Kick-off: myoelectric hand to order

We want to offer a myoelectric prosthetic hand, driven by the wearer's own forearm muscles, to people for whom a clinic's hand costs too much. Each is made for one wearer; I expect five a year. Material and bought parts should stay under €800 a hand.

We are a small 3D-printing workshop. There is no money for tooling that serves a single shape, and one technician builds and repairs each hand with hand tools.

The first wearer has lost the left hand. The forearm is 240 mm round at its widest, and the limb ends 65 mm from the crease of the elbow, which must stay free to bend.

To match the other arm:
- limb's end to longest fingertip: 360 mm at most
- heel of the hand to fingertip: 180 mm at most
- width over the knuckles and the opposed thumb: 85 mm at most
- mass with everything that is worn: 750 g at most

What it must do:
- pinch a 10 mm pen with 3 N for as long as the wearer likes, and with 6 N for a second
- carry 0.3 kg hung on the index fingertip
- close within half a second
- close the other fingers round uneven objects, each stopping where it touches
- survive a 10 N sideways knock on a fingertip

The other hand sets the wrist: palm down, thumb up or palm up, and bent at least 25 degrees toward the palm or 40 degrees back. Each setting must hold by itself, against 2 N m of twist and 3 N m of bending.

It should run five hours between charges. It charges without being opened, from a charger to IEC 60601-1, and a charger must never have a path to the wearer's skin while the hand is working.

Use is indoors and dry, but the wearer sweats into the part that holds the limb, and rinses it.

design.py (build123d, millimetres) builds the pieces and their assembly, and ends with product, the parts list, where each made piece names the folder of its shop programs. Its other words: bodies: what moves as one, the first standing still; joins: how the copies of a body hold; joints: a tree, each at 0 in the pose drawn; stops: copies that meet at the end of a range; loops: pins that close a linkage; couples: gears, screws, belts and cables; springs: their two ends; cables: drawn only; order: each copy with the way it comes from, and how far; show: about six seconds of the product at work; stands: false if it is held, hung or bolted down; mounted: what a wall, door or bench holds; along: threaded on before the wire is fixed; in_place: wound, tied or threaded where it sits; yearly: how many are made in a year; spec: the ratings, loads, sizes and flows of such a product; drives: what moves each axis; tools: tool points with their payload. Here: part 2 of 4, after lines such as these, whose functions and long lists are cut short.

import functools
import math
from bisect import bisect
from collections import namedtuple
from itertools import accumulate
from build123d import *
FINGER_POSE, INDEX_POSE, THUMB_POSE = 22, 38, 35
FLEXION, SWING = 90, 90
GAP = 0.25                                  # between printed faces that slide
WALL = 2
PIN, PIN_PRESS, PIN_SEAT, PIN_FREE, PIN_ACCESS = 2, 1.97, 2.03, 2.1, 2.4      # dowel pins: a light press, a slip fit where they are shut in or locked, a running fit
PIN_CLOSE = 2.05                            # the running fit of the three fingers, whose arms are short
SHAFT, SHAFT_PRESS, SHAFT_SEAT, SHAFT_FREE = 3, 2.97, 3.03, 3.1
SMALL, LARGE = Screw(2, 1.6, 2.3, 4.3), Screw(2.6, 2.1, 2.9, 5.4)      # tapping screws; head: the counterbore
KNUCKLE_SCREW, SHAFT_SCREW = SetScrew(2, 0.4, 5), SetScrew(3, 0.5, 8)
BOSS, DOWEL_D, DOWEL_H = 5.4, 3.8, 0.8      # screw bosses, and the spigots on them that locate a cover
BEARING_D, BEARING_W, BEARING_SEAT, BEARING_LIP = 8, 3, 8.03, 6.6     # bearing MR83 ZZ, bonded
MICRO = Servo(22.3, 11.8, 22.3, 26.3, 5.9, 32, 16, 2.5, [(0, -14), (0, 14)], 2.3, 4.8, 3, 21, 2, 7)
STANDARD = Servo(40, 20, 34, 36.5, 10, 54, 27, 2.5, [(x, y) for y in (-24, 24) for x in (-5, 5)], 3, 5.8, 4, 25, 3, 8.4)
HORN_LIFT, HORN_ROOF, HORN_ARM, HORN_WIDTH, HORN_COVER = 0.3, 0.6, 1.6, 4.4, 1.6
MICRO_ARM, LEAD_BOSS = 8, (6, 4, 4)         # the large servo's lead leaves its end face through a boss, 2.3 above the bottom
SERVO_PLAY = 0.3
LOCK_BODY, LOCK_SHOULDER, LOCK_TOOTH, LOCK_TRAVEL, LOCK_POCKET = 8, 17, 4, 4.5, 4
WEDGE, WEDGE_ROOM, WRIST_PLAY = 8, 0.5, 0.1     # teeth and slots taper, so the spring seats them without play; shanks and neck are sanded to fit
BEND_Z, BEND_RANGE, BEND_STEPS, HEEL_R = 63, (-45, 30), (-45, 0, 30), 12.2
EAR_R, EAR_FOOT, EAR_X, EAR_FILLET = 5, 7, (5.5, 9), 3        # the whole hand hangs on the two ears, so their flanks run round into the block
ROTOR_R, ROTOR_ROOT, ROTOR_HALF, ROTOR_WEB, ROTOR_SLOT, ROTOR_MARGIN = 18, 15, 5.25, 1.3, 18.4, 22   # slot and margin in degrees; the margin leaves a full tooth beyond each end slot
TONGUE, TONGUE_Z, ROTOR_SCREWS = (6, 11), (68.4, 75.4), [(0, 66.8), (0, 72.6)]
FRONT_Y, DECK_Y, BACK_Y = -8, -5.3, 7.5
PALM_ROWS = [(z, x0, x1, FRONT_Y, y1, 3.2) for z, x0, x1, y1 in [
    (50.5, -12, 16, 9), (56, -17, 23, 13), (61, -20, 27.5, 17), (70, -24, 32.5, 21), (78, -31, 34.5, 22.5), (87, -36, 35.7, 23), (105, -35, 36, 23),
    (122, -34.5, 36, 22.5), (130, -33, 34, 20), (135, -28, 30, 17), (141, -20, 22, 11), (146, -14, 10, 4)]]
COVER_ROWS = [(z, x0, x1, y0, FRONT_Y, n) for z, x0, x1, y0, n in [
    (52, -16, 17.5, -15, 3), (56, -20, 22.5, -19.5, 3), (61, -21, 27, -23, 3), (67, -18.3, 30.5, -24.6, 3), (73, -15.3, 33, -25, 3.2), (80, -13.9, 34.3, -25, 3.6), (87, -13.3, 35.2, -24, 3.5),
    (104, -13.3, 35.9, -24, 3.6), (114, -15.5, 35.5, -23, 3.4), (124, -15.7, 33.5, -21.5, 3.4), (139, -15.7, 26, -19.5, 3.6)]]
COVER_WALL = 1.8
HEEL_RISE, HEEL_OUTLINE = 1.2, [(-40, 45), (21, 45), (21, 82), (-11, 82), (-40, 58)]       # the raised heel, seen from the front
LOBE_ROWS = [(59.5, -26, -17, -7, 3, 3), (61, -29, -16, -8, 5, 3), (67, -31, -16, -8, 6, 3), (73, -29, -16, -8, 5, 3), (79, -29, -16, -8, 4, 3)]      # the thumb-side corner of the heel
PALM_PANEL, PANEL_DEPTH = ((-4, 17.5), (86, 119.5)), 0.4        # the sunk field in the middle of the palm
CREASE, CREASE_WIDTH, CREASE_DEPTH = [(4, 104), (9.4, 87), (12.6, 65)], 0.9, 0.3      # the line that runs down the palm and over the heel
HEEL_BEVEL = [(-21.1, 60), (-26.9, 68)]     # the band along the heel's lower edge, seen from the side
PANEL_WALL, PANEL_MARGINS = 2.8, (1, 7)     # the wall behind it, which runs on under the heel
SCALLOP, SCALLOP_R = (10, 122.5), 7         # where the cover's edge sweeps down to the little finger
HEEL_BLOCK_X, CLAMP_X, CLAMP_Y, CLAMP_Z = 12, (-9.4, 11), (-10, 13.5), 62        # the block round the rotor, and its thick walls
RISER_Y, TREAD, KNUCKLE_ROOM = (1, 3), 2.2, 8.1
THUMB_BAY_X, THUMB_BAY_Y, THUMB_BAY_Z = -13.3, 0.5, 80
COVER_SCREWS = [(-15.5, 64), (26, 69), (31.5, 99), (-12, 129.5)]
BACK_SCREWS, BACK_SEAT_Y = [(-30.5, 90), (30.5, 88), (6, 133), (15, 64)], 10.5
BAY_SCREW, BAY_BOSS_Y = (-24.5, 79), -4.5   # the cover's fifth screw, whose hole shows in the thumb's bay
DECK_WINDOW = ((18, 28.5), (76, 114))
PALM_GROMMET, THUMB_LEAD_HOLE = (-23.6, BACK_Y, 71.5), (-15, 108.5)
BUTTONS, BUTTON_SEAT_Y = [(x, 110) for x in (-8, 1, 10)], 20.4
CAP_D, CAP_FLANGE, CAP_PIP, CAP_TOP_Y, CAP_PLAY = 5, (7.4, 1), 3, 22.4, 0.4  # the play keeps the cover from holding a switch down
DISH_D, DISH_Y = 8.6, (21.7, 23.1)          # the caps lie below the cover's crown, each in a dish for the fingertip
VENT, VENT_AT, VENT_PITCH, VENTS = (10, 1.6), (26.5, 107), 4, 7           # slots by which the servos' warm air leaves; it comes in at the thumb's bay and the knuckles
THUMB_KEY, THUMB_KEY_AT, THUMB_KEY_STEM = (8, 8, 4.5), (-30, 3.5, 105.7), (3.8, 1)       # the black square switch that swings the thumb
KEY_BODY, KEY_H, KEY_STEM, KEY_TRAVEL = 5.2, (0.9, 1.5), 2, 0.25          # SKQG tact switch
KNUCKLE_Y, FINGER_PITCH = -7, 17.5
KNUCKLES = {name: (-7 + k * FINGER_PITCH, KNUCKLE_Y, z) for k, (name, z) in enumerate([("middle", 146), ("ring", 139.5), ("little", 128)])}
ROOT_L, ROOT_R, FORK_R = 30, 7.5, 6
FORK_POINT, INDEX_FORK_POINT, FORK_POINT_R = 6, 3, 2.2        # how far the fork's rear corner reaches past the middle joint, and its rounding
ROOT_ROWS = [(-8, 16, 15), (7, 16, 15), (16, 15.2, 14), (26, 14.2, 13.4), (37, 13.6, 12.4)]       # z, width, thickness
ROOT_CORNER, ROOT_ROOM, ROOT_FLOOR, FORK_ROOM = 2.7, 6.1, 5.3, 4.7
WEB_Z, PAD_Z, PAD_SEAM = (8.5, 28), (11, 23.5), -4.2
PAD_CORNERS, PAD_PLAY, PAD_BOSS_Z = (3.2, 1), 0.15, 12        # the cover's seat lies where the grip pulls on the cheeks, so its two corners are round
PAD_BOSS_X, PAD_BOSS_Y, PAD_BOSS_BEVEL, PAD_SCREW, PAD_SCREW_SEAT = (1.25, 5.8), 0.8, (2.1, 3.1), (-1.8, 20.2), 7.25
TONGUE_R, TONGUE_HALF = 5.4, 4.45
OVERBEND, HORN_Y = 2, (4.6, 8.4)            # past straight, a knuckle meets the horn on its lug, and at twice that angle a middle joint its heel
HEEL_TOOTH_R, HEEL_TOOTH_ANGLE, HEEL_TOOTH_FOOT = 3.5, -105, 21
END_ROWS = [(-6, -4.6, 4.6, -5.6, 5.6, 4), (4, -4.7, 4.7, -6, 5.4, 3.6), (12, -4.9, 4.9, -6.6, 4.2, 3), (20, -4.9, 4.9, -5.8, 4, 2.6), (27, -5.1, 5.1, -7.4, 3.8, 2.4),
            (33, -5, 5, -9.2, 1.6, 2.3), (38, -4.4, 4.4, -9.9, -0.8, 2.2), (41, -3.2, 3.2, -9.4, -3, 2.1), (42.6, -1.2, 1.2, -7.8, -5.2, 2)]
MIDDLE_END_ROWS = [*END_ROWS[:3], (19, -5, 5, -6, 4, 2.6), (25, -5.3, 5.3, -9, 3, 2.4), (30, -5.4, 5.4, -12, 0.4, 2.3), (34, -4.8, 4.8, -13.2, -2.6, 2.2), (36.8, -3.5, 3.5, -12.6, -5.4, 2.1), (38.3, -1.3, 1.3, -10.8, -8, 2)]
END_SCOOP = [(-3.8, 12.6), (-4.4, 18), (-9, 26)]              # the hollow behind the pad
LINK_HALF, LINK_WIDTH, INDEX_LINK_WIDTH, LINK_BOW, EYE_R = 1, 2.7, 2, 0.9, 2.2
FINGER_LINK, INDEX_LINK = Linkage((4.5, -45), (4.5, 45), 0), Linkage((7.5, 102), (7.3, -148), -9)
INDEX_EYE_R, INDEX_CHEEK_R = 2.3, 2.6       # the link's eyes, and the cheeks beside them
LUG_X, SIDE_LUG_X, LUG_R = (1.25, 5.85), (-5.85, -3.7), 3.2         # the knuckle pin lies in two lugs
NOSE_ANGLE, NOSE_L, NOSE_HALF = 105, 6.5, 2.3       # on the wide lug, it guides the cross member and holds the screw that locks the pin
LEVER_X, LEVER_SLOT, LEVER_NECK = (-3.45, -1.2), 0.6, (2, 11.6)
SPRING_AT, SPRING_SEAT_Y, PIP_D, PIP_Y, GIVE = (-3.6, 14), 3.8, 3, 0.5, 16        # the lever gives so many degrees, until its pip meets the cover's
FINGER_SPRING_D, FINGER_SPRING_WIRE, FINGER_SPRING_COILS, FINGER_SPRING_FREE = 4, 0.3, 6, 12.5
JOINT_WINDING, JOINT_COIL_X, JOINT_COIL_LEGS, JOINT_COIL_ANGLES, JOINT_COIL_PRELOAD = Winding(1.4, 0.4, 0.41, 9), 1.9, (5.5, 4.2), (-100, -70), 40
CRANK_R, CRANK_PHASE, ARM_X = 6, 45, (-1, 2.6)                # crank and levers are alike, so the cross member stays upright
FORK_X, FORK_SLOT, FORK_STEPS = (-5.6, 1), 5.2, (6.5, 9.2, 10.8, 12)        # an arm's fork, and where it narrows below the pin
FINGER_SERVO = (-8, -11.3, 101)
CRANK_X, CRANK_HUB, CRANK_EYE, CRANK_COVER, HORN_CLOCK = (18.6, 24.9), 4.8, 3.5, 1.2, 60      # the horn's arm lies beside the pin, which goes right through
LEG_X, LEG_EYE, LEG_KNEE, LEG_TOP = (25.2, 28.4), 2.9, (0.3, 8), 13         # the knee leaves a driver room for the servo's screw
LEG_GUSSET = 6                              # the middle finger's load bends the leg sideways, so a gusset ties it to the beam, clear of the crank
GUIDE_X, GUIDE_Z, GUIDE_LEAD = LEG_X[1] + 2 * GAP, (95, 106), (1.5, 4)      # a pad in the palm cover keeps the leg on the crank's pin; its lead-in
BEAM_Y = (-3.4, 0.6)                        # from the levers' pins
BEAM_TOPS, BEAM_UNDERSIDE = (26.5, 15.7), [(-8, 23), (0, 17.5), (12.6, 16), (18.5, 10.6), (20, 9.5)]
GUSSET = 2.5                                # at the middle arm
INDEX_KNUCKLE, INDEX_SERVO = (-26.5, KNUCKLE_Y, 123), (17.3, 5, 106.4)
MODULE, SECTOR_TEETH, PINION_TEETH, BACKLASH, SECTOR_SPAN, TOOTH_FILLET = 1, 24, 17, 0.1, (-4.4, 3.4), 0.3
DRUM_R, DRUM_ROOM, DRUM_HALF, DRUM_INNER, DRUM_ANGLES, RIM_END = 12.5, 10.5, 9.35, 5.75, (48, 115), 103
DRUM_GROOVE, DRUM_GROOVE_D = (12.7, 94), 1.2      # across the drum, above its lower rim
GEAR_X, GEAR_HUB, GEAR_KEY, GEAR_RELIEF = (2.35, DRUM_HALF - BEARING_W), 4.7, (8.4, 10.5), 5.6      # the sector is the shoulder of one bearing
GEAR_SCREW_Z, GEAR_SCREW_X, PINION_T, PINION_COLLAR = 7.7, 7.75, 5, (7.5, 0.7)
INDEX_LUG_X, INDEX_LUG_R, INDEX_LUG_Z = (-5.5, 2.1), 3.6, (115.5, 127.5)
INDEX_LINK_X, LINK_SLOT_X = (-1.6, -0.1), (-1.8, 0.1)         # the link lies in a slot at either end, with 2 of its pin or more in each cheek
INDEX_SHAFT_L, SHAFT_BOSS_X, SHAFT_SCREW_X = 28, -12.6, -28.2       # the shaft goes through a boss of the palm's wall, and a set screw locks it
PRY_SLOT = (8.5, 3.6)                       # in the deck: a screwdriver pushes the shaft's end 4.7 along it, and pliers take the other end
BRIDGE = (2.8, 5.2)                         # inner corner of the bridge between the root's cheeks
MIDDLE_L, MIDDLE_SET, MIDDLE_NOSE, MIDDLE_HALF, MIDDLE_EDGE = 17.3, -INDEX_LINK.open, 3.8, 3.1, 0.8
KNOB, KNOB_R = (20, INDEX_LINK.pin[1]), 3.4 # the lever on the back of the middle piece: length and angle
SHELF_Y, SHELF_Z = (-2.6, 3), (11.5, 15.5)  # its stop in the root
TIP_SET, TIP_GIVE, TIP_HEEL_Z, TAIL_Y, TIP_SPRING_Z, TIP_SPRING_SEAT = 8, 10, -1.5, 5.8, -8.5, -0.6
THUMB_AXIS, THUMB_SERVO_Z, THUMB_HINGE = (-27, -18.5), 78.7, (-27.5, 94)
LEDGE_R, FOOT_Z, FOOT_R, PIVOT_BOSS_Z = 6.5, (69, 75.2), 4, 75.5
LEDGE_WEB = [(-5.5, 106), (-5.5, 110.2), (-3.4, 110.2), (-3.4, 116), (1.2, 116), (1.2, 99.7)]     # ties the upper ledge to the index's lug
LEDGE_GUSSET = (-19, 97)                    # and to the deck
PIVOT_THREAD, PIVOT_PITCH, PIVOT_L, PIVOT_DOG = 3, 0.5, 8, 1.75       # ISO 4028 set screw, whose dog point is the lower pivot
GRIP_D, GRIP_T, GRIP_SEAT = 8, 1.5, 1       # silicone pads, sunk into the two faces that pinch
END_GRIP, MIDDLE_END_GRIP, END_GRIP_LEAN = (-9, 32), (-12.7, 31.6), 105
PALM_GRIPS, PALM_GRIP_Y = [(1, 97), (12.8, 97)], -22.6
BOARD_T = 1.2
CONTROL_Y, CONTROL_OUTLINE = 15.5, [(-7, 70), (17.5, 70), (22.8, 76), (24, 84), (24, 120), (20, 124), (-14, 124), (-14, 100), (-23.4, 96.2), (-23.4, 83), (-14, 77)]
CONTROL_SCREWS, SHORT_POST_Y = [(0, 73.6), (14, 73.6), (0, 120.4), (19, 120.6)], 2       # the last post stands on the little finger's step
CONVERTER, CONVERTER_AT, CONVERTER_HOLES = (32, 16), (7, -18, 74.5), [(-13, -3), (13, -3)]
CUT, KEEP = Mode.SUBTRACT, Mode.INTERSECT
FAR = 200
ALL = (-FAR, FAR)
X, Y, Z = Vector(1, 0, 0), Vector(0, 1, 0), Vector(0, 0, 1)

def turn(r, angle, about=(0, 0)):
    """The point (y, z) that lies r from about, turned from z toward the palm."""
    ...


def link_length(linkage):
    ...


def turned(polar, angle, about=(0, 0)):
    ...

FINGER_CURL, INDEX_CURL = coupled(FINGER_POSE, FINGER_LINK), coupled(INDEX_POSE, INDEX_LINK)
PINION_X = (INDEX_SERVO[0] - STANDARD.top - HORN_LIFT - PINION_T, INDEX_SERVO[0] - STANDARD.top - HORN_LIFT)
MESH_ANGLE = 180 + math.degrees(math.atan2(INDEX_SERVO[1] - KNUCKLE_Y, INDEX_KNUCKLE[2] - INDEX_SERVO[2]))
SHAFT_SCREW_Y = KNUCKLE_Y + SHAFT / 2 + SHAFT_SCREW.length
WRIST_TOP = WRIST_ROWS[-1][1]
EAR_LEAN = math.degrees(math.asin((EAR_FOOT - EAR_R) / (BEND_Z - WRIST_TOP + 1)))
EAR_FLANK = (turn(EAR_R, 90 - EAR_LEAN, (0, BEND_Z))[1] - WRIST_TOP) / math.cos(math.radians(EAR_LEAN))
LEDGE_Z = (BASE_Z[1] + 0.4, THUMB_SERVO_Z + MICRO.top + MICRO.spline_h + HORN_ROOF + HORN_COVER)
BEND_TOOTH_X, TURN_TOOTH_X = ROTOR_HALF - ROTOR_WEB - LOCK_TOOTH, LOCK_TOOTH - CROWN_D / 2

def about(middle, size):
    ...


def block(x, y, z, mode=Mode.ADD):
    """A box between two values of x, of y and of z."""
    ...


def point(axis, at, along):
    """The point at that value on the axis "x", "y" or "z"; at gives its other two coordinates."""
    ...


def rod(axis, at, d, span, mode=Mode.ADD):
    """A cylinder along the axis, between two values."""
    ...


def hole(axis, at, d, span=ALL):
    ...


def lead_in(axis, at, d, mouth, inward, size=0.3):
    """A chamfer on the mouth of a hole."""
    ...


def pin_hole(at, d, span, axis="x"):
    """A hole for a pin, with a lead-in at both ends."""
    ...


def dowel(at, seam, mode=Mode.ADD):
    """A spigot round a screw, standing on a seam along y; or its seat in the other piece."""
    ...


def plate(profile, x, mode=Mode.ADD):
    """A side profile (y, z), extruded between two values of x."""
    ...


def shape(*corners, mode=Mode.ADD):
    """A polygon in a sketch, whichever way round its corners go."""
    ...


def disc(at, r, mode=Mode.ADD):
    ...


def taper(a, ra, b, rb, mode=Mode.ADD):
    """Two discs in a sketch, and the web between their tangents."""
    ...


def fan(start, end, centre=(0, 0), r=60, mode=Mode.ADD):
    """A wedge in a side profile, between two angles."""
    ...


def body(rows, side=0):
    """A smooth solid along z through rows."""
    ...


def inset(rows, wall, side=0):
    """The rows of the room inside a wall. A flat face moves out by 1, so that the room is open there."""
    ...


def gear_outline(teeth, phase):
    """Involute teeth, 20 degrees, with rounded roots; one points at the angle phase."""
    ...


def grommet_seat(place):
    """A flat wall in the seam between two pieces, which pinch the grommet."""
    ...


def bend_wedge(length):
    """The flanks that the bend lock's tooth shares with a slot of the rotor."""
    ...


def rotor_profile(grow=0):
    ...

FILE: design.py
def make_wrist_rotor():
    """Fixed in the palm. The bend lock's tooth lies in a slot of its rim, or runs free in the groove beside it."""
    with BuildPart() as rotor:
        plate(rotor_profile(), (-ROTOR_HALF, ROTOR_HALF))
        block(about(0, TONGUE[0]), about(0, TONGUE[1]), TONGUE_Z)
        chamfer(rotor.edges().group_by(Axis.Z)[-1], 0.6)
        with BuildSketch(Plane.YZ.offset(BEND_TOOTH_X - LOCK_TRAVEL)):
            fan(120, 250, (0, BEND_Z))
            disc((0, BEND_Z), ROTOR_ROOT, CUT)
        extrude(amount=LOCK_TRAVEL, mode=CUT)
        with BuildPart(mode=CUT):
            for angle in BEND_STEPS:
                add(bend_wedge(LOCK_TOOTH + WEDGE_ROOM).rotate(Axis((0, 0, BEND_Z), X), -angle))
            hole("x", (0, BEND_Z), 2 * ROTOR_ROOT)
        pin_hole((0, BEND_Z), SHAFT_SEAT, (-ROTOR_HALF, ROTOR_HALF))
        for at in ROTOR_SCREWS:
            hole("y", at, LARGE.pilot)
    return rotor.part


# Palm

def heel_profile(wall=0):
    """What may stand of the palm so that its heel clears the wrist block at every bend."""
    r, centre = HEEL_R - wall, (0, BEND_Z)
    back, front = (turn(r, 180 - angle, centre) for angle in BEND_RANGE)
    rear, fore = turn(60, -90 - BEND_RANGE[0], back), turn(60, 90 - BEND_RANGE[1], front)
    with BuildSketch() as profile:
        shape(front, fore, (fore[0], FAR), (rear[0], FAR), rear, back)
        disc(centre, r)
    return profile.sketch


def wrist_pocket():
    """The room in the heel for rotor and ears. The ears' flanks stop on its ends."""
    front, back = 180 - BEND_RANGE[1] - EAR_LEAN, 180 - BEND_RANGE[0] + EAR_LEAN
    fore, rear = turn(EAR_R, front - 90, (0, BEND_Z)), turn(EAR_R, back + 90, (0, BEND_Z))
    feet = turn(EAR_FLANK, front, fore), turn(EAR_FLANK, back, rear)
    with BuildPart() as pocket:
        with BuildSketch(Plane.YZ) as sweep:
            shape(fore, feet[0], turn(EAR_FILLET, 90 - BEND_RANGE[1], feet[0]), (0, 30), turn(EAR_FILLET, -90 - BEND_RANGE[0], feet[1]), feet[1], rear)
            fillet([sweep.vertices().sort_by_distance((*foot, 0))[0] for foot in feet], EAR_FILLET)
            disc((0, BEND_Z), EAR_R + 0.3)
        extrude(amount=EAR_X[1] + 0.3, both=True)
        plate(rotor_profile(GAP), about(0, 2 * (ROTOR_HALF + GAP)))
    return pocket.part


def finger_rooms(grow, rear):
    """The steps on which the fingers stand, as the room above them."""
    with BuildPart() as rooms:
        for x, _, z in KNUCKLES.values():
            block((x - FINGER_PITCH / 2 - grow, FAR), (-FAR, rear), (z - KNUCKLE_ROOM - grow, FAR))
        x = INDEX_KNUCKLE[0] + DRUM_HALF + 0.4
        block((-FAR, x + grow), (-FAR, rear), (LEDGE_Z[0] if grow else LEDGE_Z[1], FAR))
        block((x, 0), (-FAR, rear), (KNUCKLES["middle"][2] - KNUCKLE_ROOM - grow, FAR))
    return rooms.part


@functools.cache
def palm_skin():
    with BuildPart() as skin:
        add(body(PALM_ROWS, 1))
        plate(heel_profile(), ALL, KEEP)
        add(finger_rooms(0, RISER_Y[0]), mode=CUT)
    return skin.part


@functools.cache
def palm_room():
    with BuildPart() as room:
        add(body(inset(PALM_ROWS, WALL, 1)[:-1], 1))
        plate(heel_profile(WALL), ALL, KEEP)
        block(ALL, (DECK_Y, FAR), ALL, KEEP)
        add(finger_rooms(TREAD, RISER_Y[1]), mode=CUT)
    return room.part


def standard_servo_place():
    return Location(Plane(INDEX_SERVO, x_dir=-Y, z_dir=-X))


def finger_servo_place():
    return Location(Plane(FINGER_SERVO, x_dir=Y, z_dir=X))


def tab_holes(servo):
    """The mounting holes of a servo, in its own coordinates."""
    return [(x, y + servo.nose - servo.length / 2) for x, y in servo.holes]


def index_servo_screws():
    """Three of its four holes: no driver reaches the one behind the index's lug."""
    return tab_holes(STANDARD)[:-1]


def nose_place(knuckle):
    """On a knuckle's axis, looking out along the screw that locks its pin."""
    return Pos(knuckle) * Pos(sum(LUG_X) / 2, 0, 0) * Rot(NOSE_ANGLE, 0, 0)


def make_palm_frame():
    servo_x, servo_y, servo_z = INDEX_SERVO
    servo_z = (servo_z + STANDARD.nose - STANDARD.length - SERVO_PLAY, servo_z + STANDARD.nose + SERVO_PLAY)
    tab_x, index_x, knuckle = servo_x - STANDARD.tab_z, INDEX_KNUCKLE[0], INDEX_KNUCKLE[1:]
    servo_screws = [(servo_y - x, INDEX_SERVO[2] + y) for x, y in index_servo_screws()]
    with BuildPart() as frame:
        add(palm_skin())
        add(body(LOBE_ROWS) & Solid.make_box(FAR, FAR, FAR, Plane((-FAR, FRONT_Y + 0.3, 0))))
        add(palm_room(), mode=CUT)
        # heel block and bosses for the back cover
        with BuildPart():
            block((-HEEL_BLOCK_X, HEEL_BLOCK_X), (FRONT_Y, BACK_Y), (WRIST_TOP, servo_z[0]))
            for at in BACK_SCREWS:
                rod("y", at, BOSS, (RISER_Y[0] + 0.5 if at[1] > THUMB_BAY_Z else DECK_Y - 1, BACK_Y))
            add(palm_skin(), mode=KEEP)
        grommet_seat(PALM_GROMMET)
        block(ALL, (BACK_Y, FAR), ALL, CUT)
        block(CLAMP_X, (CLAMP_Y[0], FRONT_Y), (CLAMP_Z, servo_z[0]))
        block(CLAMP_X, (BACK_Y, CLAMP_Y[1]), (CLAMP_Z + 2.5, servo_z[0]))
        # bay of the thumb
        block((-FAR, THUMB_BAY_X), (-FAR, DECK_Y), (FOOT_Z[1], LEDGE_Z[0]), CUT)
        block((-FAR, THUMB_BAY_X), (-FAR, THUMB_BAY_Y), (THUMB_BAY_Z, LEDGE_Z[0]), CUT)
        block((-FAR, THUMB_KEY_AT[0]), (-FAR, RISER_Y[0]), LEDGE_Z, CUT)
        # ledges that carry the thumb
        with BuildSketch(Plane.XY.offset(LEDGE_Z[0])):
            disc(THUMB_AXIS, LEDGE_R)
            shape((THUMB_AXIS[0] - LEDGE_R, THUMB_AXIS[1]), (THUMB_AXIS[0] + LEDGE_R, THUMB_AXIS[1]), (index_x + DRUM_HALF, FRONT_Y + 1), (THUMB_KEY_AT[0], FRONT_Y + 1))
        extrude(amount=LEDGE_Z[1] - LEDGE_Z[0])
        # seat of the thumb's switch
        x, y, z = THUMB_KEY_AT
        block((x - THUMB_KEY[2] + 1, x + 1.8), (RISER_Y[0], BACK_Y), about(z, THUMB_KEY[0] + 2 * WALL))
        block((-FAR, x), (0, FAR), about(z, THUMB_KEY[0] + 0.2), CUT)
        horn_z = (LEDGE_Z[0] - 1, LEDGE_Z[1] - HORN_COVER)
        hole("z", THUMB_AXIS, MICRO.hub + 0.3, horn_z)
        block(about(THUMB_AXIS[0], MICRO.hub + 0.3), (-FAR, THUMB_AXIS[1]), horn_z, CUT)
        block(about(THUMB_AXIS[0], HORN_WIDTH + 0.2), (-FAR, THUMB_AXIS[1] + MICRO_ARM + GAP), horn_z, CUT)
        hole("z", THUMB_AXIS, SMALL.clear, LEDGE_Z)
        with BuildSketch(Plane.XY.offset(FOOT_Z[0])):
            taper(THUMB_AXIS, FOOT_R, (THUMB_AXIS[0] + 1.5, FRONT_Y + 0.5), FOOT_R - 1)
        extrude(amount=FOOT_Z[1] - FOOT_Z[0])
        hole("z", THUMB_AXIS, PIVOT_THREAD - PIVOT_PITCH, FOOT_Z)      # printed at the core size, then tapped
        # knuckle lugs of the three fingers
        for x, y, z in KNUCKLES.values():
            wide, narrow = ((x + a, x + b) for a, b in (LUG_X, SIDE_LUG_X))
            anchor, nose = turn(*FINGER_LINK.anchor, (y, z)), turn(NOSE_L, NOSE_ANGLE, (y, z))
            foot = [(FRONT_Y, z), (FRONT_Y, z - KNUCKLE_ROOM - 1), (RISER_Y[0] + 1, z - KNUCKLE_ROOM - 1), (RISER_Y[0] + 1, z - 5)]
            with BuildSketch(Plane.YZ.offset(wide[0])):
                taper((y, z), LUG_R, anchor, EYE_R + 0.2)
                shape(*foot, (anchor[0] + EYE_R, anchor[1]))
                top = z + WEB_Z[0] - ROOT_R * math.sin(math.radians(OVERBEND))
                shape((y + HORN_Y[0], z), foot[-1], (y + HORN_Y[1], top), (y + HORN_Y[0], top))
                shape(turn(NOSE_HALF, NOSE_ANGLE - 90, (y, z)), *(turn(NOSE_HALF, NOSE_ANGLE + side, nose) for side in (-90, 90)), (FRONT_Y, z - 5), (y, z - 5))
            extrude(amount=wide[1] - wide[0])
            with BuildSketch(Plane.YZ.offset(narrow[0])):
                disc((y, z), LUG_R)
                shape(*foot, turn(LUG_R, -45, (y, z)))
            extrude(amount=narrow[1] - narrow[0])
            for span in (wide, narrow):
                pin_hole((y, z), PIN_SEAT, span)
            pin_hole(anchor, PIN_PRESS, wide)
            with Locations(nose_place((x, y, z))):
                hole("z", (0, 0), KNUCKLE_SCREW.d - KNUCKLE_SCREW.pitch, (0, NOSE_L + 1))
        # lug of the index with the slot of its link, the post behind it, and the boss for the shaft's far end
        span, anchor = (index_x + INDEX_LUG_X[0], index_x + INDEX_LUG_X[1]), turn(*INDEX_LINK.anchor, knuckle)
        slot = (index_x + LINK_SLOT_X[0], index_x + LINK_SLOT_X[1])
        with BuildSketch(Plane.YZ.offset(span[0])):
            taper(knuckle, INDEX_LUG_R, anchor, INDEX_CHEEK_R)
            shape((knuckle[0], knuckle[1] + INDEX_LUG_R), (RISER_Y[1], INDEX_LUG_Z[1]), (RISER_Y[1], INDEX_LUG_Z[0]), (knuckle[0] + 2, INDEX_LUG_Z[0]), (knuckle[0] - 2, knuckle[1] - 2))
        extrude(amount=span[1] - span[0])
        with BuildSketch(Plane.YZ.offset(slot[0])):
            fan(*about(INDEX_LINK.anchor[1], 100), knuckle, 12)
            disc(knuckle, INDEX_LINK.anchor[0] - INDEX_EYE_R - 0.5, CUT)
        extrude(amount=slot[1] - slot[0], mode=CUT)
        with BuildPart():
            block((-FAR, span[1]), (RISER_Y[0], BACK_Y), (LEDGE_Z[1], FAR))
            add(palm_skin(), mode=KEEP)
        plate(Pos(*knuckle) * Rot(0, 0, -OVERBEND) * knob_profile(INDEX_LINK.open, 0.5), (index_x - FORK_ROOM - 0.3, slot[0] + 0.6), CUT)
        rod("x", knuckle, 2 * INDEX_LUG_R, (index_x + DRUM_HALF + 0.4, SHAFT_BOSS_X))
        hole("x", knuckle, SHAFT_SEAT, (span[0], SHAFT_BOSS_X))
        for mouth in (span[0], index_x + DRUM_HALF + 0.4):
            lead_in("x", knuckle, SHAFT_SEAT, mouth, 1)
        hole("x", anchor, PIN_PRESS, span)
        for mouth in (span[0], slot[1]):
            lead_in("x", anchor, PIN_PRESS, mouth, 1, 0.2)
        for d, start in ((SHAFT_SCREW.d - SHAFT_SCREW.pitch, knuckle[0]), (SHAFT_SCREW.d + 0.4, SHAFT_SCREW_Y)):
            hole("y", (SHAFT_SCREW_X, knuckle[1]), d, (start, FAR))
        # posts of the control board
        for at in CONTROL_SCREWS:
            rod("y", at, BOSS, (SHORT_POST_Y if at == CONTROL_SCREWS[-1] else DECK_Y - 1, CONTROL_Y))
        # bay of the large servo and its gears, and the webs of the thumb's ledge beside it
        bay_x = PINION_X[0] - SERVO_PLAY
        block((bay_x, servo_x + SERVO_PLAY), (DECK_Y, FAR), servo_z, CUT)
        block((tab_x - STANDARD.tab - SERVO_PLAY, tab_x), (DECK_Y, FAR), about(sum(servo_z) / 2, STANDARD.tabs + 2 * SERVO_PLAY), CUT)
        hole("x", knuckle, MODULE * (SECTOR_TEETH + 2) + 0.8, (span[1], index_x + GEAR_X[1] + 0.4))
        with BuildSketch(Plane.YZ.offset(THUMB_KEY_AT[0])):
            shape(*LEDGE_WEB)
        extrude(amount=bay_x - THUMB_KEY_AT[0])
        block((bay_x - 3, bay_x), (servo_y - PINION_COLLAR[0] / 2 - SERVO_PLAY, FAR), about(INDEX_SERVO[2], PINION_COLLAR[0] + 2 * SERVO_PLAY), CUT)
        with BuildSketch(Plane.XZ.offset(-DECK_Y)):
            shape((THUMB_BAY_X, LEDGE_GUSSET[1]), (THUMB_BAY_X, LEDGE_Z[0]), (LEDGE_GUSSET[0], LEDGE_Z[0]))
        extrude(amount=DECK_Y - FRONT_Y)
        for z in ((servo_z[0] - 6.7, servo_z[0]), (servo_z[1], servo_z[1] + 6.7)):
            block((tab_x, tab_x + 7.5), (DECK_Y - 1, servo_y + 8.5), z)
        # a rib ties the upper block to the middle finger's step, over the slot in which the index shaft ends
        block((tab_x, tab_x + 7.5), (DECK_Y - 1, RISER_Y[1]), (servo_z[1], KNUCKLES["middle"][2] - KNUCKLE_ROOM - 1))
        block((SHAFT_BOSS_X, SHAFT_BOSS_X + PRY_SLOT[0]), (-FAR, DECK_Y), about(knuckle[1], PRY_SLOT[1]), CUT)
        for at in servo_screws:
            hole("x", at, LARGE.pilot, (tab_x, tab_x + 6.4))
            hole("x", at, LARGE.head, (-FAR, tab_x))
        for at in CONTROL_SCREWS:
            hole("y", at, SMALL.pilot, (CONTROL_Y - 6, CONTROL_Y))
        # seat of the finger servo
        x, y, z = FINGER_SERVO
        body_z = (z + MICRO.nose - MICRO.length - SERVO_PLAY, z + MICRO.nose + SERVO_PLAY)
        block((x - SERVO_PLAY, DECK_WINDOW[0][0] + 1), ALL[:1] + (DECK_Y,), body_z, CUT)
        block((x + MICRO.tab_z, x + MICRO.tab_z + MICRO.tab + 2), (-FAR, DECK_Y), about(sum(body_z) / 2, MICRO.tabs + 2 * SERVO_PLAY), CUT)
        for (_, dz), span in zip(tab_holes(MICRO), ((body_z[0] - 5, body_z[0]), (body_z[1], body_z[1] + 5))):
            block((x + MICRO.tab_z - 6, x + MICRO.tab_z), (y - 3.5, FRONT_Y + 1), span)
            hole("x", (y, z + dz), SMALL.pilot, (x + MICRO.tab_z - 6, x + MICRO.tab_z))
        block(DECK_WINDOW[0], (-FAR, DECK_Y), DECK_WINDOW[1], CUT)
        # posts of the converter
        for dx, dz in CONVERTER_HOLES:
            at = (CONVERTER_AT[0] + dx, CONVERTER_AT[2] + dz)
            rod("y", at, BOSS - 0.6, (CONVERTER_AT[1], FRONT_Y + 1))
            hole("y", at, SMALL.pilot, (CONVERTER_AT[1], CONVERTER_AT[1] + 6))
        # wrist: two screws draw the rotor against a pad on the front wall
        add(wrist_pocket(), mode=CUT)
        block(about(0, TONGUE[0] + 0.3), about(0, TONGUE[1] + 0.3), (BEND_Z, servo_z[0] + 1), CUT)
        block(about(0, TONGUE[0] - 1), (-TONGUE[1] / 2 - 0.3, -TONGUE[1] / 2), (BEND_Z + 1.5, TONGUE_Z[1]))
        for at in ROTOR_SCREWS:
            hole("y", at, LARGE.clear, (-FAR, 0))
        # covers
        with BuildPart():
            with BuildSketch(Plane.XZ.offset(-BACK_Y)):
                taper(BAY_SCREW, BOSS / 2, (BAY_SCREW[0] - 5, BAY_SCREW[1] - 0.5), BOSS / 2 - 0.5)
            extrude(amount=BACK_Y - BAY_BOSS_Y)
            add(palm_skin(), mode=KEEP)
        for at in COVER_SCREWS:
            hole("y", at, SMALL.clear, (-FAR, DECK_Y + 1))
            hole("y", at, SMALL.head, (DECK_Y, FAR))
            dowel(at, FRONT_Y, CUT)
        for at, depth in (*((at, BACK_Y - 5.6) for at in BACK_SCREWS), (BAY_SCREW, BAY_BOSS_Y)):
            dowel(at, BACK_Y)
            hole("y", at, SMALL.pilot, (depth, FAR))
    return frame.part


def palm_field(depth, margins=(0, 0)):
    """The middle of the palm with margins along x and z, down to that depth under the cover's face."""
    with BuildPart() as field:
        with BuildSketch(Plane.XZ.offset(-FRONT_Y)):
            with Locations(tuple(sum(span) / 2 for span in PALM_PANEL)):
                RectangleRounded(*(span[1] - span[0] + 2 * margin for span, margin in zip(PALM_PANEL, margins)), 2)
        extrude(amount=FAR)
        add(body(inset(COVER_ROWS, depth, -1), -1), mode=CUT)
    return field.part


def palm_crease(depth):
    """The crease, in a face that lies at that depth under the cover's own."""
    with BuildPart() as crease:
        with BuildSketch(Plane.XZ.offset(-FRONT_Y)):
            SlotArc(Edge.make_three_point_arc(*CREASE), CREASE_WIDTH)
        extrude(amount=FAR)
        add(body(inset(COVER_ROWS, depth + CREASE_DEPTH, -1), -1), mode=CUT)
    return crease.part


def make_palm_cover():
    with BuildPart() as cover:
        add(body(inset(COVER_ROWS, -HEEL_RISE, -1), -1))
        with BuildSketch(Plane.XZ.offset(-FRONT_Y)) as heel:
            shape(*HEEL_OUTLINE)
            fillet(heel.vertices().group_by(Axis.Y)[-1], 4)
        extrude(amount=FAR, mode=KEEP)
        add(palm_crease(-HEEL_RISE), mode=CUT)
        add(body(COVER_ROWS, -1))
        plate(heel_profile(), ALL, KEEP)
        with BuildSketch(Plane.YZ):
            shape(*HEEL_BEVEL, (HEEL_BEVEL[1][0], HEEL_BEVEL[0][1]))
        extrude(amount=FAR, both=True, mode=CUT)
        add(finger_rooms(0, 0), mode=CUT)
        # sunk field
        add(palm_field(PANEL_DEPTH), mode=CUT)
        with BuildPart(mode=CUT):
            add(palm_crease(PANEL_DEPTH))
            block(ALL, ALL, (HEEL_OUTLINE[2][1], FAR), KEEP)
        with BuildPart(mode=CUT):
            add(body(inset(COVER_ROWS, COVER_WALL, -1), -1))
            add(palm_field(PANEL_DEPTH + PANEL_WALL, PANEL_MARGINS), mode=CUT)
            plate(heel_profile(COVER_WALL), ALL, KEEP)
            for x, _, z in KNUCKLES.values():
                block((x - FINGER_PITCH / 2 - COVER_WALL, FAR), ALL, (z - KNUCKLE_ROOM - COVER_WALL, FAR), CUT)
            for at in COVER_SCREWS:
                rod("y", at, BOSS - 0.6, ALL, CUT)
            # guide of the cross member's leg
            with BuildSketch(Plane.XY.offset(GUIDE_Z[0])):
                shape((GUIDE_X, -FAR), (GUIDE_X, FRONT_Y - GUIDE_LEAD[1]), (GUIDE_X + GUIDE_LEAD[0], FRONT_Y), (FAR, FRONT_Y), (FAR, -FAR))
            extrude(amount=GUIDE_Z[1] - GUIDE_Z[0], mode=CUT)
        for at in COVER_SCREWS:
            dowel(at, FRONT_Y)
            hole("y", at, SMALL.pilot, (FRONT_Y - 6.2, 0))
        # seats of the grip pads
        for at in PALM_GRIPS:
            hole("y", at, GRIP_D + 0.2, (-FAR, PALM_GRIP_Y))
        # slot of the cross member, notches for its middle fork and for the index shaft's boss, and the scallop
        first, last = KNUCKLES["middle"], KNUCKLES["little"]
        block((first[0] + ARM_X[0] - 0.7, last[0] + ARM_X[1] + 0.7), (KNUCKLE_Y - CRANK_R + BEAM_Y[0] - 0.5, 0), (last[2] - KNUCKLE_ROOM - 2 * COVER_WALL, FAR), CUT)
        block((first[0] + FORK_X[0] - 0.5, first[0] + ARM_X[0]), ALL, (first[2] - KNUCKLE_ROOM - 5.4, FAR), CUT)
        hole("x", INDEX_KNUCKLE[1:], 2 * (INDEX_LUG_R + GAP), (-FAR, SHAFT_BOSS_X + GAP))
        with BuildSketch(Plane.XZ):
            with Locations(SCALLOP):
                RectangleRounded(FAR, FAR, SCALLOP_R, align=Align.MIN)
        extrude(amount=FAR, mode=CUT)
        # way of the thumb's lead
        with BuildSketch(Plane.YZ.offset(THUMB_BAY_X - 5)):
            taper(THUMB_LEAD_HOLE, 2, (FRONT_Y + 1, THUMB_LEAD_HOLE[1]), 2)
        extrude(amount=8, mode=CUT)
        add(wrist_pocket(), mode=CUT)
    return cover.part

def make_back_cover():
    # dome, screws, buttons and vents
    with BuildPart() as cover:
        add(palm_skin())
        with BuildPart(mode=CUT):
            add(palm_room())
            for at in (*BACK_SCREWS, BAY_SCREW):
                rod("y", at, BOSS + 1.2, ALL, CUT)
            for at in BUTTONS:
                rod("y", at, CAP_FLANGE[0] + 1, (BUTTON_SEAT_Y, FAR), CUT)
        grommet_seat(PALM_GROMMET)
        block(ALL, (-FAR, BACK_Y), ALL, CUT)
        for at in (*BACK_SCREWS, BAY_SCREW):
            hole("y", at, SMALL.clear)
            hole("y", at, SMALL.head, (BACK_SEAT_Y, FAR))
            dowel(at, BACK_Y, CUT)
        for at in BUTTONS:
            hole("y", at, CAP_D + 2 * GAP)
            lead_in("y", at, CAP_D + 2 * GAP, BUTTON_SEAT_Y, 1)
            with Locations(seat(point("y", at, DISH_Y[0]), Y)):
                Cone(CAP_D / 2, DISH_D / 2, DISH_Y[1] - DISH_Y[0], align=(Align.CENTER, Align.CENTER, Align.MIN), mode=CUT)
        with BuildSketch(Plane.XZ):
            with Locations(VENT_AT), GridLocations(0, VENT_PITCH, 1, VENTS):
                SlotOverall(*VENT)
        extrude(amount=-FAR, mode=CUT)
        add(wrist_pocket(), mode=CUT)
    return cover.part


def make_button_cap():
    # Stands on the switch's stem; its flange lies under the back cover
    foot = CONTROL_Y + BOARD_T + KEY_H[1]
    flange = BUTTON_SEAT_Y - CAP_PLAY - foot
    with BuildPart() as cap:
        rod("z", (0, 0), CAP_D, (flange, CAP_TOP_Y - foot))
        fillet(cap.edges().sort_by(Axis.Z)[-1], 0.5)
        rod("z", (0, 0), CAP_FLANGE[0], (flange - CAP_FLANGE[1], flange))
        rod("z", (0, 0), CAP_PIP, (0, flange))
    return cap.part


# Fingers

@functools.cache
def root_skin():
    with BuildPart() as skin:
        for z, width, thickness in ROOT_ROWS:
            with BuildSketch(Plane.XY.offset(z)):
                RectangleRounded(width, thickness, ROOT_CORNER)
        loft(ruled=True)
    return skin.part


def pad_profile(play=0):
    """A root's cover seen from the side; with play at its ends, its seat."""
    with BuildSketch() as profile:
        low, high = PAD_Z[0] - play, PAD_Z[1] + play
        shape((-FAR, low), (PAD_SEAM, low), (PAD_SEAM, high), (-FAR, high))
        for end, r in zip((0, -1), PAD_CORNERS):
            fillet(profile.vertices().group_by(Axis.X)[-1].sort_by(Axis.Y)[end], r)
    return profile.sketch


def root_shaft(fork_point):
    """What all four roots share: the channel, the fork of the middle joint and the seat of the cover."""
    with BuildPart() as shaft:
        add(root_skin())
        with BuildSketch(Plane.YZ) as side:
            disc((0, 0), ROOT_R)
            disc((0, ROOT_L), FORK_R)
            shape((-ROOT_R, 0), (ROOT_R, 0), (ROOT_R, ROOT_L + fork_point), (0, ROOT_L + FORK_R), (-FORK_R, ROOT_L), (-ROOT_R, PAD_Z[1]))
            fillet(side.vertices().group_by(Axis.X)[-1].sort_by(Axis.Y)[-1], FORK_POINT_R)
        extrude(amount=FAR, both=True, mode=KEEP)
        with BuildSketch(Plane.XZ.offset(-ROOT_FLOOR)):
            shape((-ROOT_ROOM, -10), (ROOT_ROOM, -10), (ROOT_ROOM, PAD_Z[0] - 1), (LUG_X[0], PAD_Z[0] - 1), (LUG_X[0], PAD_Z[1]), (FORK_ROOM, PAD_Z[1]), (FORK_ROOM, 40),
                  (-FORK_ROOM, 40), (-FORK_ROOM, 22), (-ROOT_ROOM, 15.5))
        extrude(amount=20, mode=CUT)
        block((-ROOT_ROOM, ROOT_ROOM), ALL, (-FAR, WEB_Z[0]), CUT)
        block((-FORK_ROOM, FORK_ROOM), ALL, (WEB_Z[1], FAR), CUT)
        hole("x", (0, ROOT_L), 2 * TONGUE_R + 0.6, (-FORK_ROOM, FORK_ROOM))
        plate(pad_profile(PAD_PLAY), ALL, CUT)
        block((0, PAD_BOSS_X[1]), (-FAR, PAD_BOSS_Y + 0.2), (PAD_Z[0] - 1, PAD_Z[1] + PAD_PLAY), CUT)
        hole("x", PAD_SCREW, SMALL.clear, (0, FAR))
        hole("x", PAD_SCREW, SMALL.head, (PAD_SCREW_SEAT, FAR))
        for span in ((-ROOT_ROWS[3][1] / 2 + 0.1, -FORK_ROOM), (FORK_ROOM, ROOT_ROWS[3][1] / 2 - 0.1)):
            pin_hole((0, ROOT_L), PIN_PRESS, span)
    return shaft.part


def make_finger_root():
    c = joint_coil()
    with BuildPart() as root:
        add(root_shaft(FORK_POINT))
        # heel on which the end piece stops
        with BuildSketch(Plane.YZ):
            shape(*(turn(r, HEEL_TOOTH_ANGLE, (0, ROOT_L)) for r in (HEEL_TOOTH_R, TONGUE_R + 0.8)), (ROOT_FLOOR + 0.5, HEEL_TOOTH_FOOT), (HEEL_TOOTH_R, HEEL_TOOTH_FOOT + 3))
        extrude(amount=FORK_ROOM + 0.1, both=True)
        # groove for one leg of the joint's spring
        with Locations(Pos(c.x, *turn(c.r, c.first - 90, (0, ROOT_L))) * Rot(c.first, 0, 0)):
            block(about(0, c.wire + 3 * GAP), (-TONGUE_R, c.wire / 2), (0, FAR), CUT)
        outer = ROOT_ROWS[0][1] / 2
        for span in ((-outer, -ROOT_ROOM), (ROOT_ROOM, outer)):
            pin_hole((0, 0), PIN_CLOSE, span)
        hole("x", turned(FINGER_LINK.anchor, -FINGER_POSE), PIN_ACCESS, (0, FAR))
    return root.part


def make_root_cover():
    with BuildPart() as cover:
        add(root_skin())
        plate(pad_profile(), ALL, KEEP)
        with BuildSketch(Plane.XZ.offset(ROOT_FLOOR)):
            shape((-ROOT_ROOM, 0), (LUG_X[0], 0), (LUG_X[0], 30), (-FORK_ROOM, 30), (-FORK_ROOM, 22), (-ROOT_ROOM, 15.5))
        extrude(amount=-5, mode=CUT)
        # boss for the screw
        with BuildSketch(Plane.YZ.offset(PAD_BOSS_X[0])):
            shape((-ROOT_FLOOR, PAD_BOSS_Z), (PAD_BOSS_Y, PAD_BOSS_Z), (PAD_BOSS_Y, PAD_Z[1] - PAD_BOSS_BEVEL[1]), (PAD_BOSS_Y - PAD_BOSS_BEVEL[0], PAD_Z[1]), (-ROOT_FLOOR, PAD_Z[1]))
            disc(PAD_SCREW, SMALL.pilot / 2, CUT)
        extrude(amount=PAD_BOSS_X[1] - PAD_BOSS_X[0])
        # pip of the spring, on which the lever's pip stops
        with BuildPart():
            rod("y", SPRING_AT, PIP_D, (-ROOT_FLOOR, 0))
            with Locations(Rot(GIVE, 0, 0)):
                block(ALL, (PIP_Y, FAR), ALL, CUT)
    return cover.part


def end_grip(y, z):
    """The floor of a grip pad's seat in an end piece; the middle of the pad's face lies at (y, z)."""
    return Pos(0, y, z) * Rot(END_GRIP_LEAN, 0, 0) * Pos(0, 0, -GRIP_T)


def finger_end(rows, grip):
    c, leg = joint_coil(), JOINT_COIL_ANGLES[1]
    foot = turn(c.r + c.wire / 2, leg + 90)
    toe, room = turn(c.legs[1] + GAP, leg, foot), c.r + c.wire + GAP
    with BuildPart() as end:
        add(body(rows))
        with BuildSketch(Plane.YZ):
            shape((-20, 1), (20, 1), (20, 50), (-20, 50))
            disc((0, 0), TONGUE_R)
        extrude(amount=FAR, both=True, mode=KEEP)
        with BuildSketch(Plane.YZ):
            with BuildLine():
                hollow = ThreePointArc(*END_SCOOP)
                Polyline(hollow @ 1, (END_SCOOP[-1][0], END_SCOOP[0][1]), hollow @ 0)
            make_face()
        extrude(amount=FAR, both=True, mode=CUT)
        # flats for the root's fork, the way of its heel, and the slot of the link
        for side in (-1, 1):
            block((side * TONGUE_HALF, side * FAR), ALL, (-FAR, FORK_R + 3), CUT)
        with BuildSketch(Plane.YZ):
            fan(HEEL_TOOTH_ANGLE - FLEXION - 50, HEEL_TOOTH_ANGLE + 2 * OVERBEND)
            Circle(HEEL_TOOTH_R - GAP, mode=CUT)
        extrude(amount=FAR, both=True, mode=CUT)
        with BuildSketch(Plane.YZ):
            disc(turn(*FINGER_LINK.pin), EYE_R + 0.4)
            shape((-10, 7), (-2, 4.6), foot, (foot[0], -10), (-10, -10))
        extrude(amount=LINK_HALF + GAP, both=True, mode=CUT)
        # pocket of the spring, on whose floor its other leg bears
        with BuildSketch(Plane.YZ):
            Circle(room)
            shape((-room, 0), foot, toe, (toe[0], -10), (-room, -10))
        extrude(amount=c.x + c.wire / 2 + GAP, both=True, mode=CUT)
        pin_hole((0, 0), PIN_CLOSE, (-TONGUE_HALF, TONGUE_HALF))
        pin_hole(turn(*FINGER_LINK.pin), PIN_SEAT, (-TONGUE_HALF, TONGUE_HALF))      # the root's fork shuts this pin in
        with Locations(end_grip(*grip)):
            hole("z", (0, 0), GRIP_D + 0.2, (0, 10))
    return end.part


def make_finger_end():
    return finger_end(END_ROWS, END_GRIP)


def make_middle_finger_end():
    return finger_end(MIDDLE_END_ROWS, MIDDLE_END_GRIP)


def make_finger_link():
    # Along z from its anchor. It bows round the two joint pins
    length, bow = link_length(FINGER_LINK), LINK_BOW
    with BuildPart() as link:
        with BuildSketch(Plane.YZ):
            with BuildLine():
                flanks = [Spline((side, 0), (side + bow, length / 6), (side, length / 2), (side - bow, length * 5 / 6), (side, length)) for side in about(0, LINK_WIDTH)]
                for end in (0, 1):
                    Line(flanks[0] @ end, flanks[1] @ end)
            make_face()
            for z in (0, length):
                disc((0, z), EYE_R)
        extrude(amount=LINK_HALF, both=True)
        for z in (0, length):
            pin_hole((0, z), PIN_CLOSE, (-LINK_HALF, LINK_HALF))
    return link.part


def drive_lever(slot):
    # Turns on the knuckle pin. Its tail lies under the root's back, and closes the finger through a spring that stands on the root's cover
    eye, pad_z = turn(CRANK_R, CRANK_PHASE), about(SPRING_AT[1], FINGER_SPRING_D + 0.4)
    with BuildPart() as lever:
        with BuildSketch(Plane.YZ):
            shape((-LUG_R + 0.3, 1.3), (LUG_R, -0.5), (ROOT_FLOOR, WEB_Z[0]), (ROOT_FLOOR, pad_z[1]), (SPRING_SEAT_Y, pad_z[1]), (SPRING_SEAT_Y, pad_z[0]), LEVER_NECK)
        extrude(amount=FAR, both=True)
        with BuildSketch(Plane.XZ):
            left = SPRING_AT[0] - FINGER_SPRING_D / 2
            shape((LEVER_X[0], -LUG_R), (LEVER_X[1], -LUG_R), (LEVER_X[1], FAR), (left, FAR), (left, WEB_Z[0] + 1), (LEVER_X[0], WEB_Z[0] - 2))
        extrude(amount=FAR, both=True, mode=KEEP)
        rod("y", SPRING_AT, PIP_D, (PIP_Y, SPRING_SEAT_Y))
        with BuildSketch(Plane.YZ.offset(LEVER_X[0])):
            taper((0, 0), LUG_R, turn(CRANK_R + slot / 2, CRANK_PHASE), EYE_R + 0.1)
            if slot:
                with Locations(eye):
                    SlotCenterToCenter(slot, PIN + GAP, rotation=90 + CRANK_PHASE, mode=CUT)
        extrude(amount=LEVER_X[1] - LEVER_X[0])
        pin_hole((0, 0), PIN_CLOSE, LEVER_X)
        if not slot:
            pin_hole(eye, PIN_CLOSE, LEVER_X)
    return lever.part


def make_drive_lever():
    """The middle finger's, which with the crank guides the cross member."""
    return drive_lever(0)


def make_slotted_lever():
    """The other two take its pins in a short slot, so that they don't bind it."""
    return drive_lever(LEVER_SLOT)


Coil = namedtuple("Coil", "r wire pitch x far first second legs sweep")


def coil(winding, x, first, second, legs):
    """A torsion spring about x. The legs point at the angles first and second; the wire comes in along the first and winds toward -x."""
    sweep = 360 * winding.turns + (first + 180 - second) % 360
    return Coil(*winding[:3], x, x - winding.pitch * sweep / 360, first, second, legs, sweep)


def joint_coil():
    return coil(JOINT_WINDING, JOINT_COIL_X, JOINT_COIL_ANGLES[0], JOINT_COIL_ANGLES[1] + FINGER_CURL, JOINT_COIL_LEGS)


def torsion_spring(c):
    with BuildPart() as spring:
        rod("x", (0, 0), 2 * c.r + c.wire + 0.02, (c.far - c.wire / 2 - 0.01, c.x + c.wire / 2 + 0.01))
        hole("x", (0, 0), 2 * c.r - c.wire - 0.02)
        for x, angle, side, length in ((c.x, c.first, -90, c.legs[0]), (c.far, c.second, 90, c.legs[1])):
            with Locations(Pos(x, *turn(c.r, angle + side)) * Rot(angle, 0, 0)):
                Cylinder(c.wire / 2, length, align=(Align.CENTER, Align.CENTER, Align.MIN))
    return spring.part


def horn_outline(grow=0):
    with BuildSketch() as outline:
        Circle(MICRO.hub / 2 + grow)
        taper((0, 0), HORN_WIDTH / 2 + grow, (0, MICRO_ARM - HORN_WIDTH / 2), HORN_WIDTH / 2 + grow)
    return outline.sketch


def make_crank():
    # A cap on the finger servo's horn, along z
    seat = FINGER_SERVO[0] + MICRO.top + MICRO.spline_h + HORN_ROOF
    with BuildPart() as crank:
        with BuildSketch(Plane.YZ.offset(CRANK_X[0])):
            for end in ((0, CRANK_R), turn(MICRO_ARM - HORN_WIDTH / 2, HORN_CLOCK)):
                taper((0, 0), CRANK_HUB, end, CRANK_EYE)
        extrude(amount=CRANK_X[1] - CRANK_X[0])
        plate(Rot(0, 0, HORN_CLOCK) * horn_outline(0.1), (CRANK_X[0], seat), CUT)
        hole("x", (0, 0), SMALL.clear)
        hole("x", (0, 0), SMALL.head, (seat + CRANK_COVER, FAR))
        pin_hole((0, CRANK_R), SHAFT_PRESS, CRANK_X)
    return crank.part


def make_cross_member():
    # Joins the crank to the three levers like a coupling rod; the crank's pin is its origin
    y, half = KNUCKLE_Y - FINGER_SERVO[1], (BEAM_Y[1] - BEAM_Y[0]) / 2
    pins = [(x, z - FINGER_SERVO[2]) for x, _, z in KNUCKLES.values()]
    straight, bend, neck, foot = FORK_STEPS
    (m0, m1, mz), (r0, r1, rz), (l0, l1, lz) = ((x + ARM_X[0], x + ARM_X[1], z - neck) for x, z in pins)
    high, low = BEAM_TOPS
    with BuildPart() as member:
        with BuildSketch(Plane.XZ.offset(-y - BEAM_Y[1])):
            shape((LEG_X[1], BEAM_UNDERSIDE[-1][1]), (l1, LEG_TOP), (l1, lz), (l0, lz), (l0, low), (l0 - 7.5, low), (r1, high), (r1, rz), (r0, rz), (r0, high),
                  (m1 + GUSSET, high), (m1, high + GUSSET), (m1, mz), (m0, mz), *BEAM_UNDERSIDE)
            for x, z in pins:
                shape(*((x + dx, z - dz) for dx, dz in [(FORK_X[0], 3), (FORK_X[1], 3), (FORK_X[1], bend), (ARM_X[1], neck), (ARM_X[0], foot), (FORK_X[0], straight)]))
        extrude(amount=2 * half)
        for x, z in pins:
            with BuildSketch(Plane.YZ.offset(x + FORK_X[0])):
                taper((y, z), EYE_R + 0.1, (y + BEAM_Y[0] + half, z - 3), half)
            extrude(amount=FORK_X[1] - FORK_X[0])
            block((x + LEVER_X[0] - GAP, x + LEVER_X[1] + GAP), ALL, (z - FORK_SLOT, FAR), CUT)
            for span in ((FORK_X[0], LEVER_X[0] - GAP), (LEVER_X[1] + GAP, FORK_X[1])):
                hole("x", (y, z), PIN_PRESS, (x + span[0], x + span[1]))
                lead_in("x", (y, z), PIN_PRESS, x + span[1], -1, 0.2)
        with BuildSketch(Plane.YZ.offset(LEG_X[0])) as leg:
            taper((0, 0), LEG_EYE, LEG_KNEE, half)
            taper(LEG_KNEE, half, (y + BEAM_Y[0] + half, LEG_TOP), half)
        extrude(amount=LEG_X[1] - LEG_X[0])
        with BuildPart():
            with BuildSketch(Plane.YZ.offset(LEG_X[0])):
                add(leg.sketch_local)
                taper((0, 0), CRANK_EYE + 2 * GAP, turn(-CRANK_R, CRANK_PHASE + FLEXION), CRANK_HUB + 2 * GAP, CUT)
            extrude(amount=-LEG_GUSSET)
            with BuildSketch(Plane.XZ):
                shape((LEG_X[0], CRANK_EYE + 2 * GAP), (LEG_X[0], LEG_TOP + half), (LEG_X[0] - LEG_GUSSET, LEG_TOP + half))
            extrude(amount=FAR, both=True, mode=KEEP)
        pin_hole((0, 0), SHAFT_FREE, LEG_X)
    return member.part


# Index

def knob_profile(curl, grow=0):
    """The middle piece's lever as it lies in the root, at that angle of their joint."""
    with BuildSketch() as profile:
        taper((0, ROOT_L), TONGUE_R - MIDDLE_EDGE + grow, turned(KNOB, curl, (0, ROOT_L)), KNOB_R + grow)
    return profile.sketch


def make_index_root():
    start, end = DRUM_ANGLES
    with BuildPart() as root:
        with BuildSketch(Plane.YZ) as drum:
            fan(start, end)
            Circle(DRUM_R, mode=KEEP)
            Circle(ROOT_R)
            shape((0, 0), turn(DRUM_R, end), turn(ROOT_R, end + math.degrees(math.acos(ROOT_R / DRUM_R))))
            shape((0, 0), turn(DRUM_R, start), (-ROOT_R + 0.5, PAD_Z[0] - 0.4), (ROOT_R - 2, PAD_Z[0] - 0.4), (ROOT_R, WEB_Z[0] - 2), (ROOT_R, 0))
        extrude(amount=DRUM_HALF, both=True)
        chamfer([edge for face in root.faces().filter_by(Axis.X) for edge in face.edges()], 1)
        hole("x", turn(*DRUM_GROOVE), DRUM_GROOVE_D)
        add(root_shaft(INDEX_FORK_POINT) & Solid.make_box(40, 40, 40, Plane((-20, -20, WEB_Z[0] - 1))))
        # room for lug and link, for the sector with its key, and for the pinion's rim
        with BuildSketch(Plane.YZ.offset(-DRUM_INNER)):
            fan(RIM_END, 290)
            fan(start, RIM_END, r=DRUM_ROOM)
            shape((0, 0), turn(DRUM_ROOM, start), (-ROOT_FLOOR, PAD_Z[0]), (BRIDGE[0], PAD_Z[0]), BRIDGE, (10, BRIDGE[1]), (10, -1))
        extrude(amount=DRUM_INNER + GEAR_X[0], mode=CUT)
        with BuildSketch(Plane.YZ.offset(GEAR_X[0])):
            fan(RIM_END, 290)
            Circle(GEAR_HUB + 0.6)
            Rectangle(GEAR_KEY[0] + 0.2, 2 * PAD_Z[0])
        extrude(amount=GEAR_X[1] - GEAR_X[0], mode=CUT)
        with BuildSketch(Plane.YZ.offset(GEAR_X[1])):
            fan(RIM_END, 180)
            Circle(DRUM_ROOM, mode=CUT)
        extrude(amount=PINION_X[1] + SERVO_PLAY - INDEX_KNUCKLE[0] - GEAR_X[1], mode=CUT)
        # way of the middle piece's lever, and the shelf on which it stops when the finger is bent back
        back = INDEX_LINK.open - 2 * OVERBEND
        block((-FORK_ROOM, LINK_SLOT_X[0] + GAP), (0, FAR), (turned(KNOB, back, (0, ROOT_L))[1] - KNOB_R - GAP, FAR), CUT)
        with BuildSketch(Plane.YZ.offset(-ROOT_ROOM - 0.1)):
            shape(*((y, SHELF_Z[0]) for y in SHELF_Y), *((y, SHELF_Z[1]) for y in SHELF_Y[::-1]))
            add(knob_profile(back), mode=CUT)
        extrude(amount=ROOT_ROOM + LINK_SLOT_X[0] - GAP)
        # way of the link, and of the cheeks round its upper eye
        block((-FORK_ROOM, LUG_X[0]), (0, FAR), (SHELF_Z[1], FAR), CUT)
        block((-FORK_ROOM, FORK_ROOM), (0, FAR), (ROOT_L - INDEX_LINK.pin[0] - INDEX_CHEEK_R, FAR), CUT)
        # bearing seats
        hole("x", (0, 0), BEARING_LIP)
        for side in (-1, 1):
            hole("x", (0, 0), BEARING_SEAT, sorted((side * (DRUM_HALF - BEARING_W), side * FAR)))
            lead_in("x", (0, 0), BEARING_SEAT, side * DRUM_HALF, -side)
        hole("x", turned(INDEX_LINK.anchor, -INDEX_POSE), PIN_ACCESS)      # the anchor pin is pressed in from one side, and on out of the other
        hole("x", (0, GEAR_SCREW_Z), SMALL.clear, (0, FAR))
        hole("x", (0, GEAR_SCREW_Z), SMALL.head, (GEAR_SCREW_X, FAR))
    return root.part


def sector_edges():
    """The angles of the two gaps in which the sector ends. In the pinch, a tooth points at the pinion."""
    return [MESH_ANGLE - INDEX_POSE + k * 360 / SECTOR_TEETH for k in SECTOR_SPAN]


def make_index_sector():
    # Flat, with its key along y. It runs on the shaft, so that the key bears only the torque
    thickness = GEAR_X[1] - GEAR_X[0]
    with BuildPart() as sector:
        with BuildSketch():
            Rectangle(GEAR_KEY[0], FAR, align=(Align.CENTER, Align.MIN))
            Circle(GEAR_KEY[1], mode=KEEP)
            Circle(GEAR_HUB)
            fan(*sector_edges())
            add(gear_outline(SECTOR_TEETH, MESH_ANGLE - INDEX_POSE), mode=KEEP)
        extrude(amount=thickness)
        hole("z", (0, 0), SHAFT_FREE)
        lead_in("z", (0, 0), SHAFT_FREE, thickness, -1, (GEAR_RELIEF - SHAFT_FREE) / 2)       # clears the bearing's inner ring
        hole("z", (0, GEAR_SCREW_Z), SMALL.d)
    return sector.part


def make_index_pinion():
    # On the large servo's spline of 25 teeth, which is wire-cut
    with BuildPart() as pinion:
        with BuildSketch():
            add(gear_outline(PINION_TEETH, 180 / PINION_TEETH))
            add(spline_outline(STANDARD), mode=CUT)
        extrude(amount=PINION_T)
    return pinion.part


def make_index_link():
    # Cut from steel sheet, since it pushes with up to 180 N, which is 23 MPa in the cheeks; along y from its anchor
    length = link_length(INDEX_LINK)
    with BuildPart() as link:
        with BuildSketch():
            Rectangle(INDEX_LINK_WIDTH, length, align=(Align.CENTER, Align.MIN))
            for y in (0, length):
                disc((0, y), INDEX_EYE_R)
                disc((0, y), PIN_FREE / 2, CUT)
        extrude(amount=INDEX_LINK_X[1] - INDEX_LINK_X[0])
    return link.part


def tip_joint():
    """The place of the index's last joint on its middle piece."""
    return Pos(0, *turn(MIDDLE_L, MIDDLE_SET)) * Rot(MIDDLE_SET + TIP_SET, 0, 0)
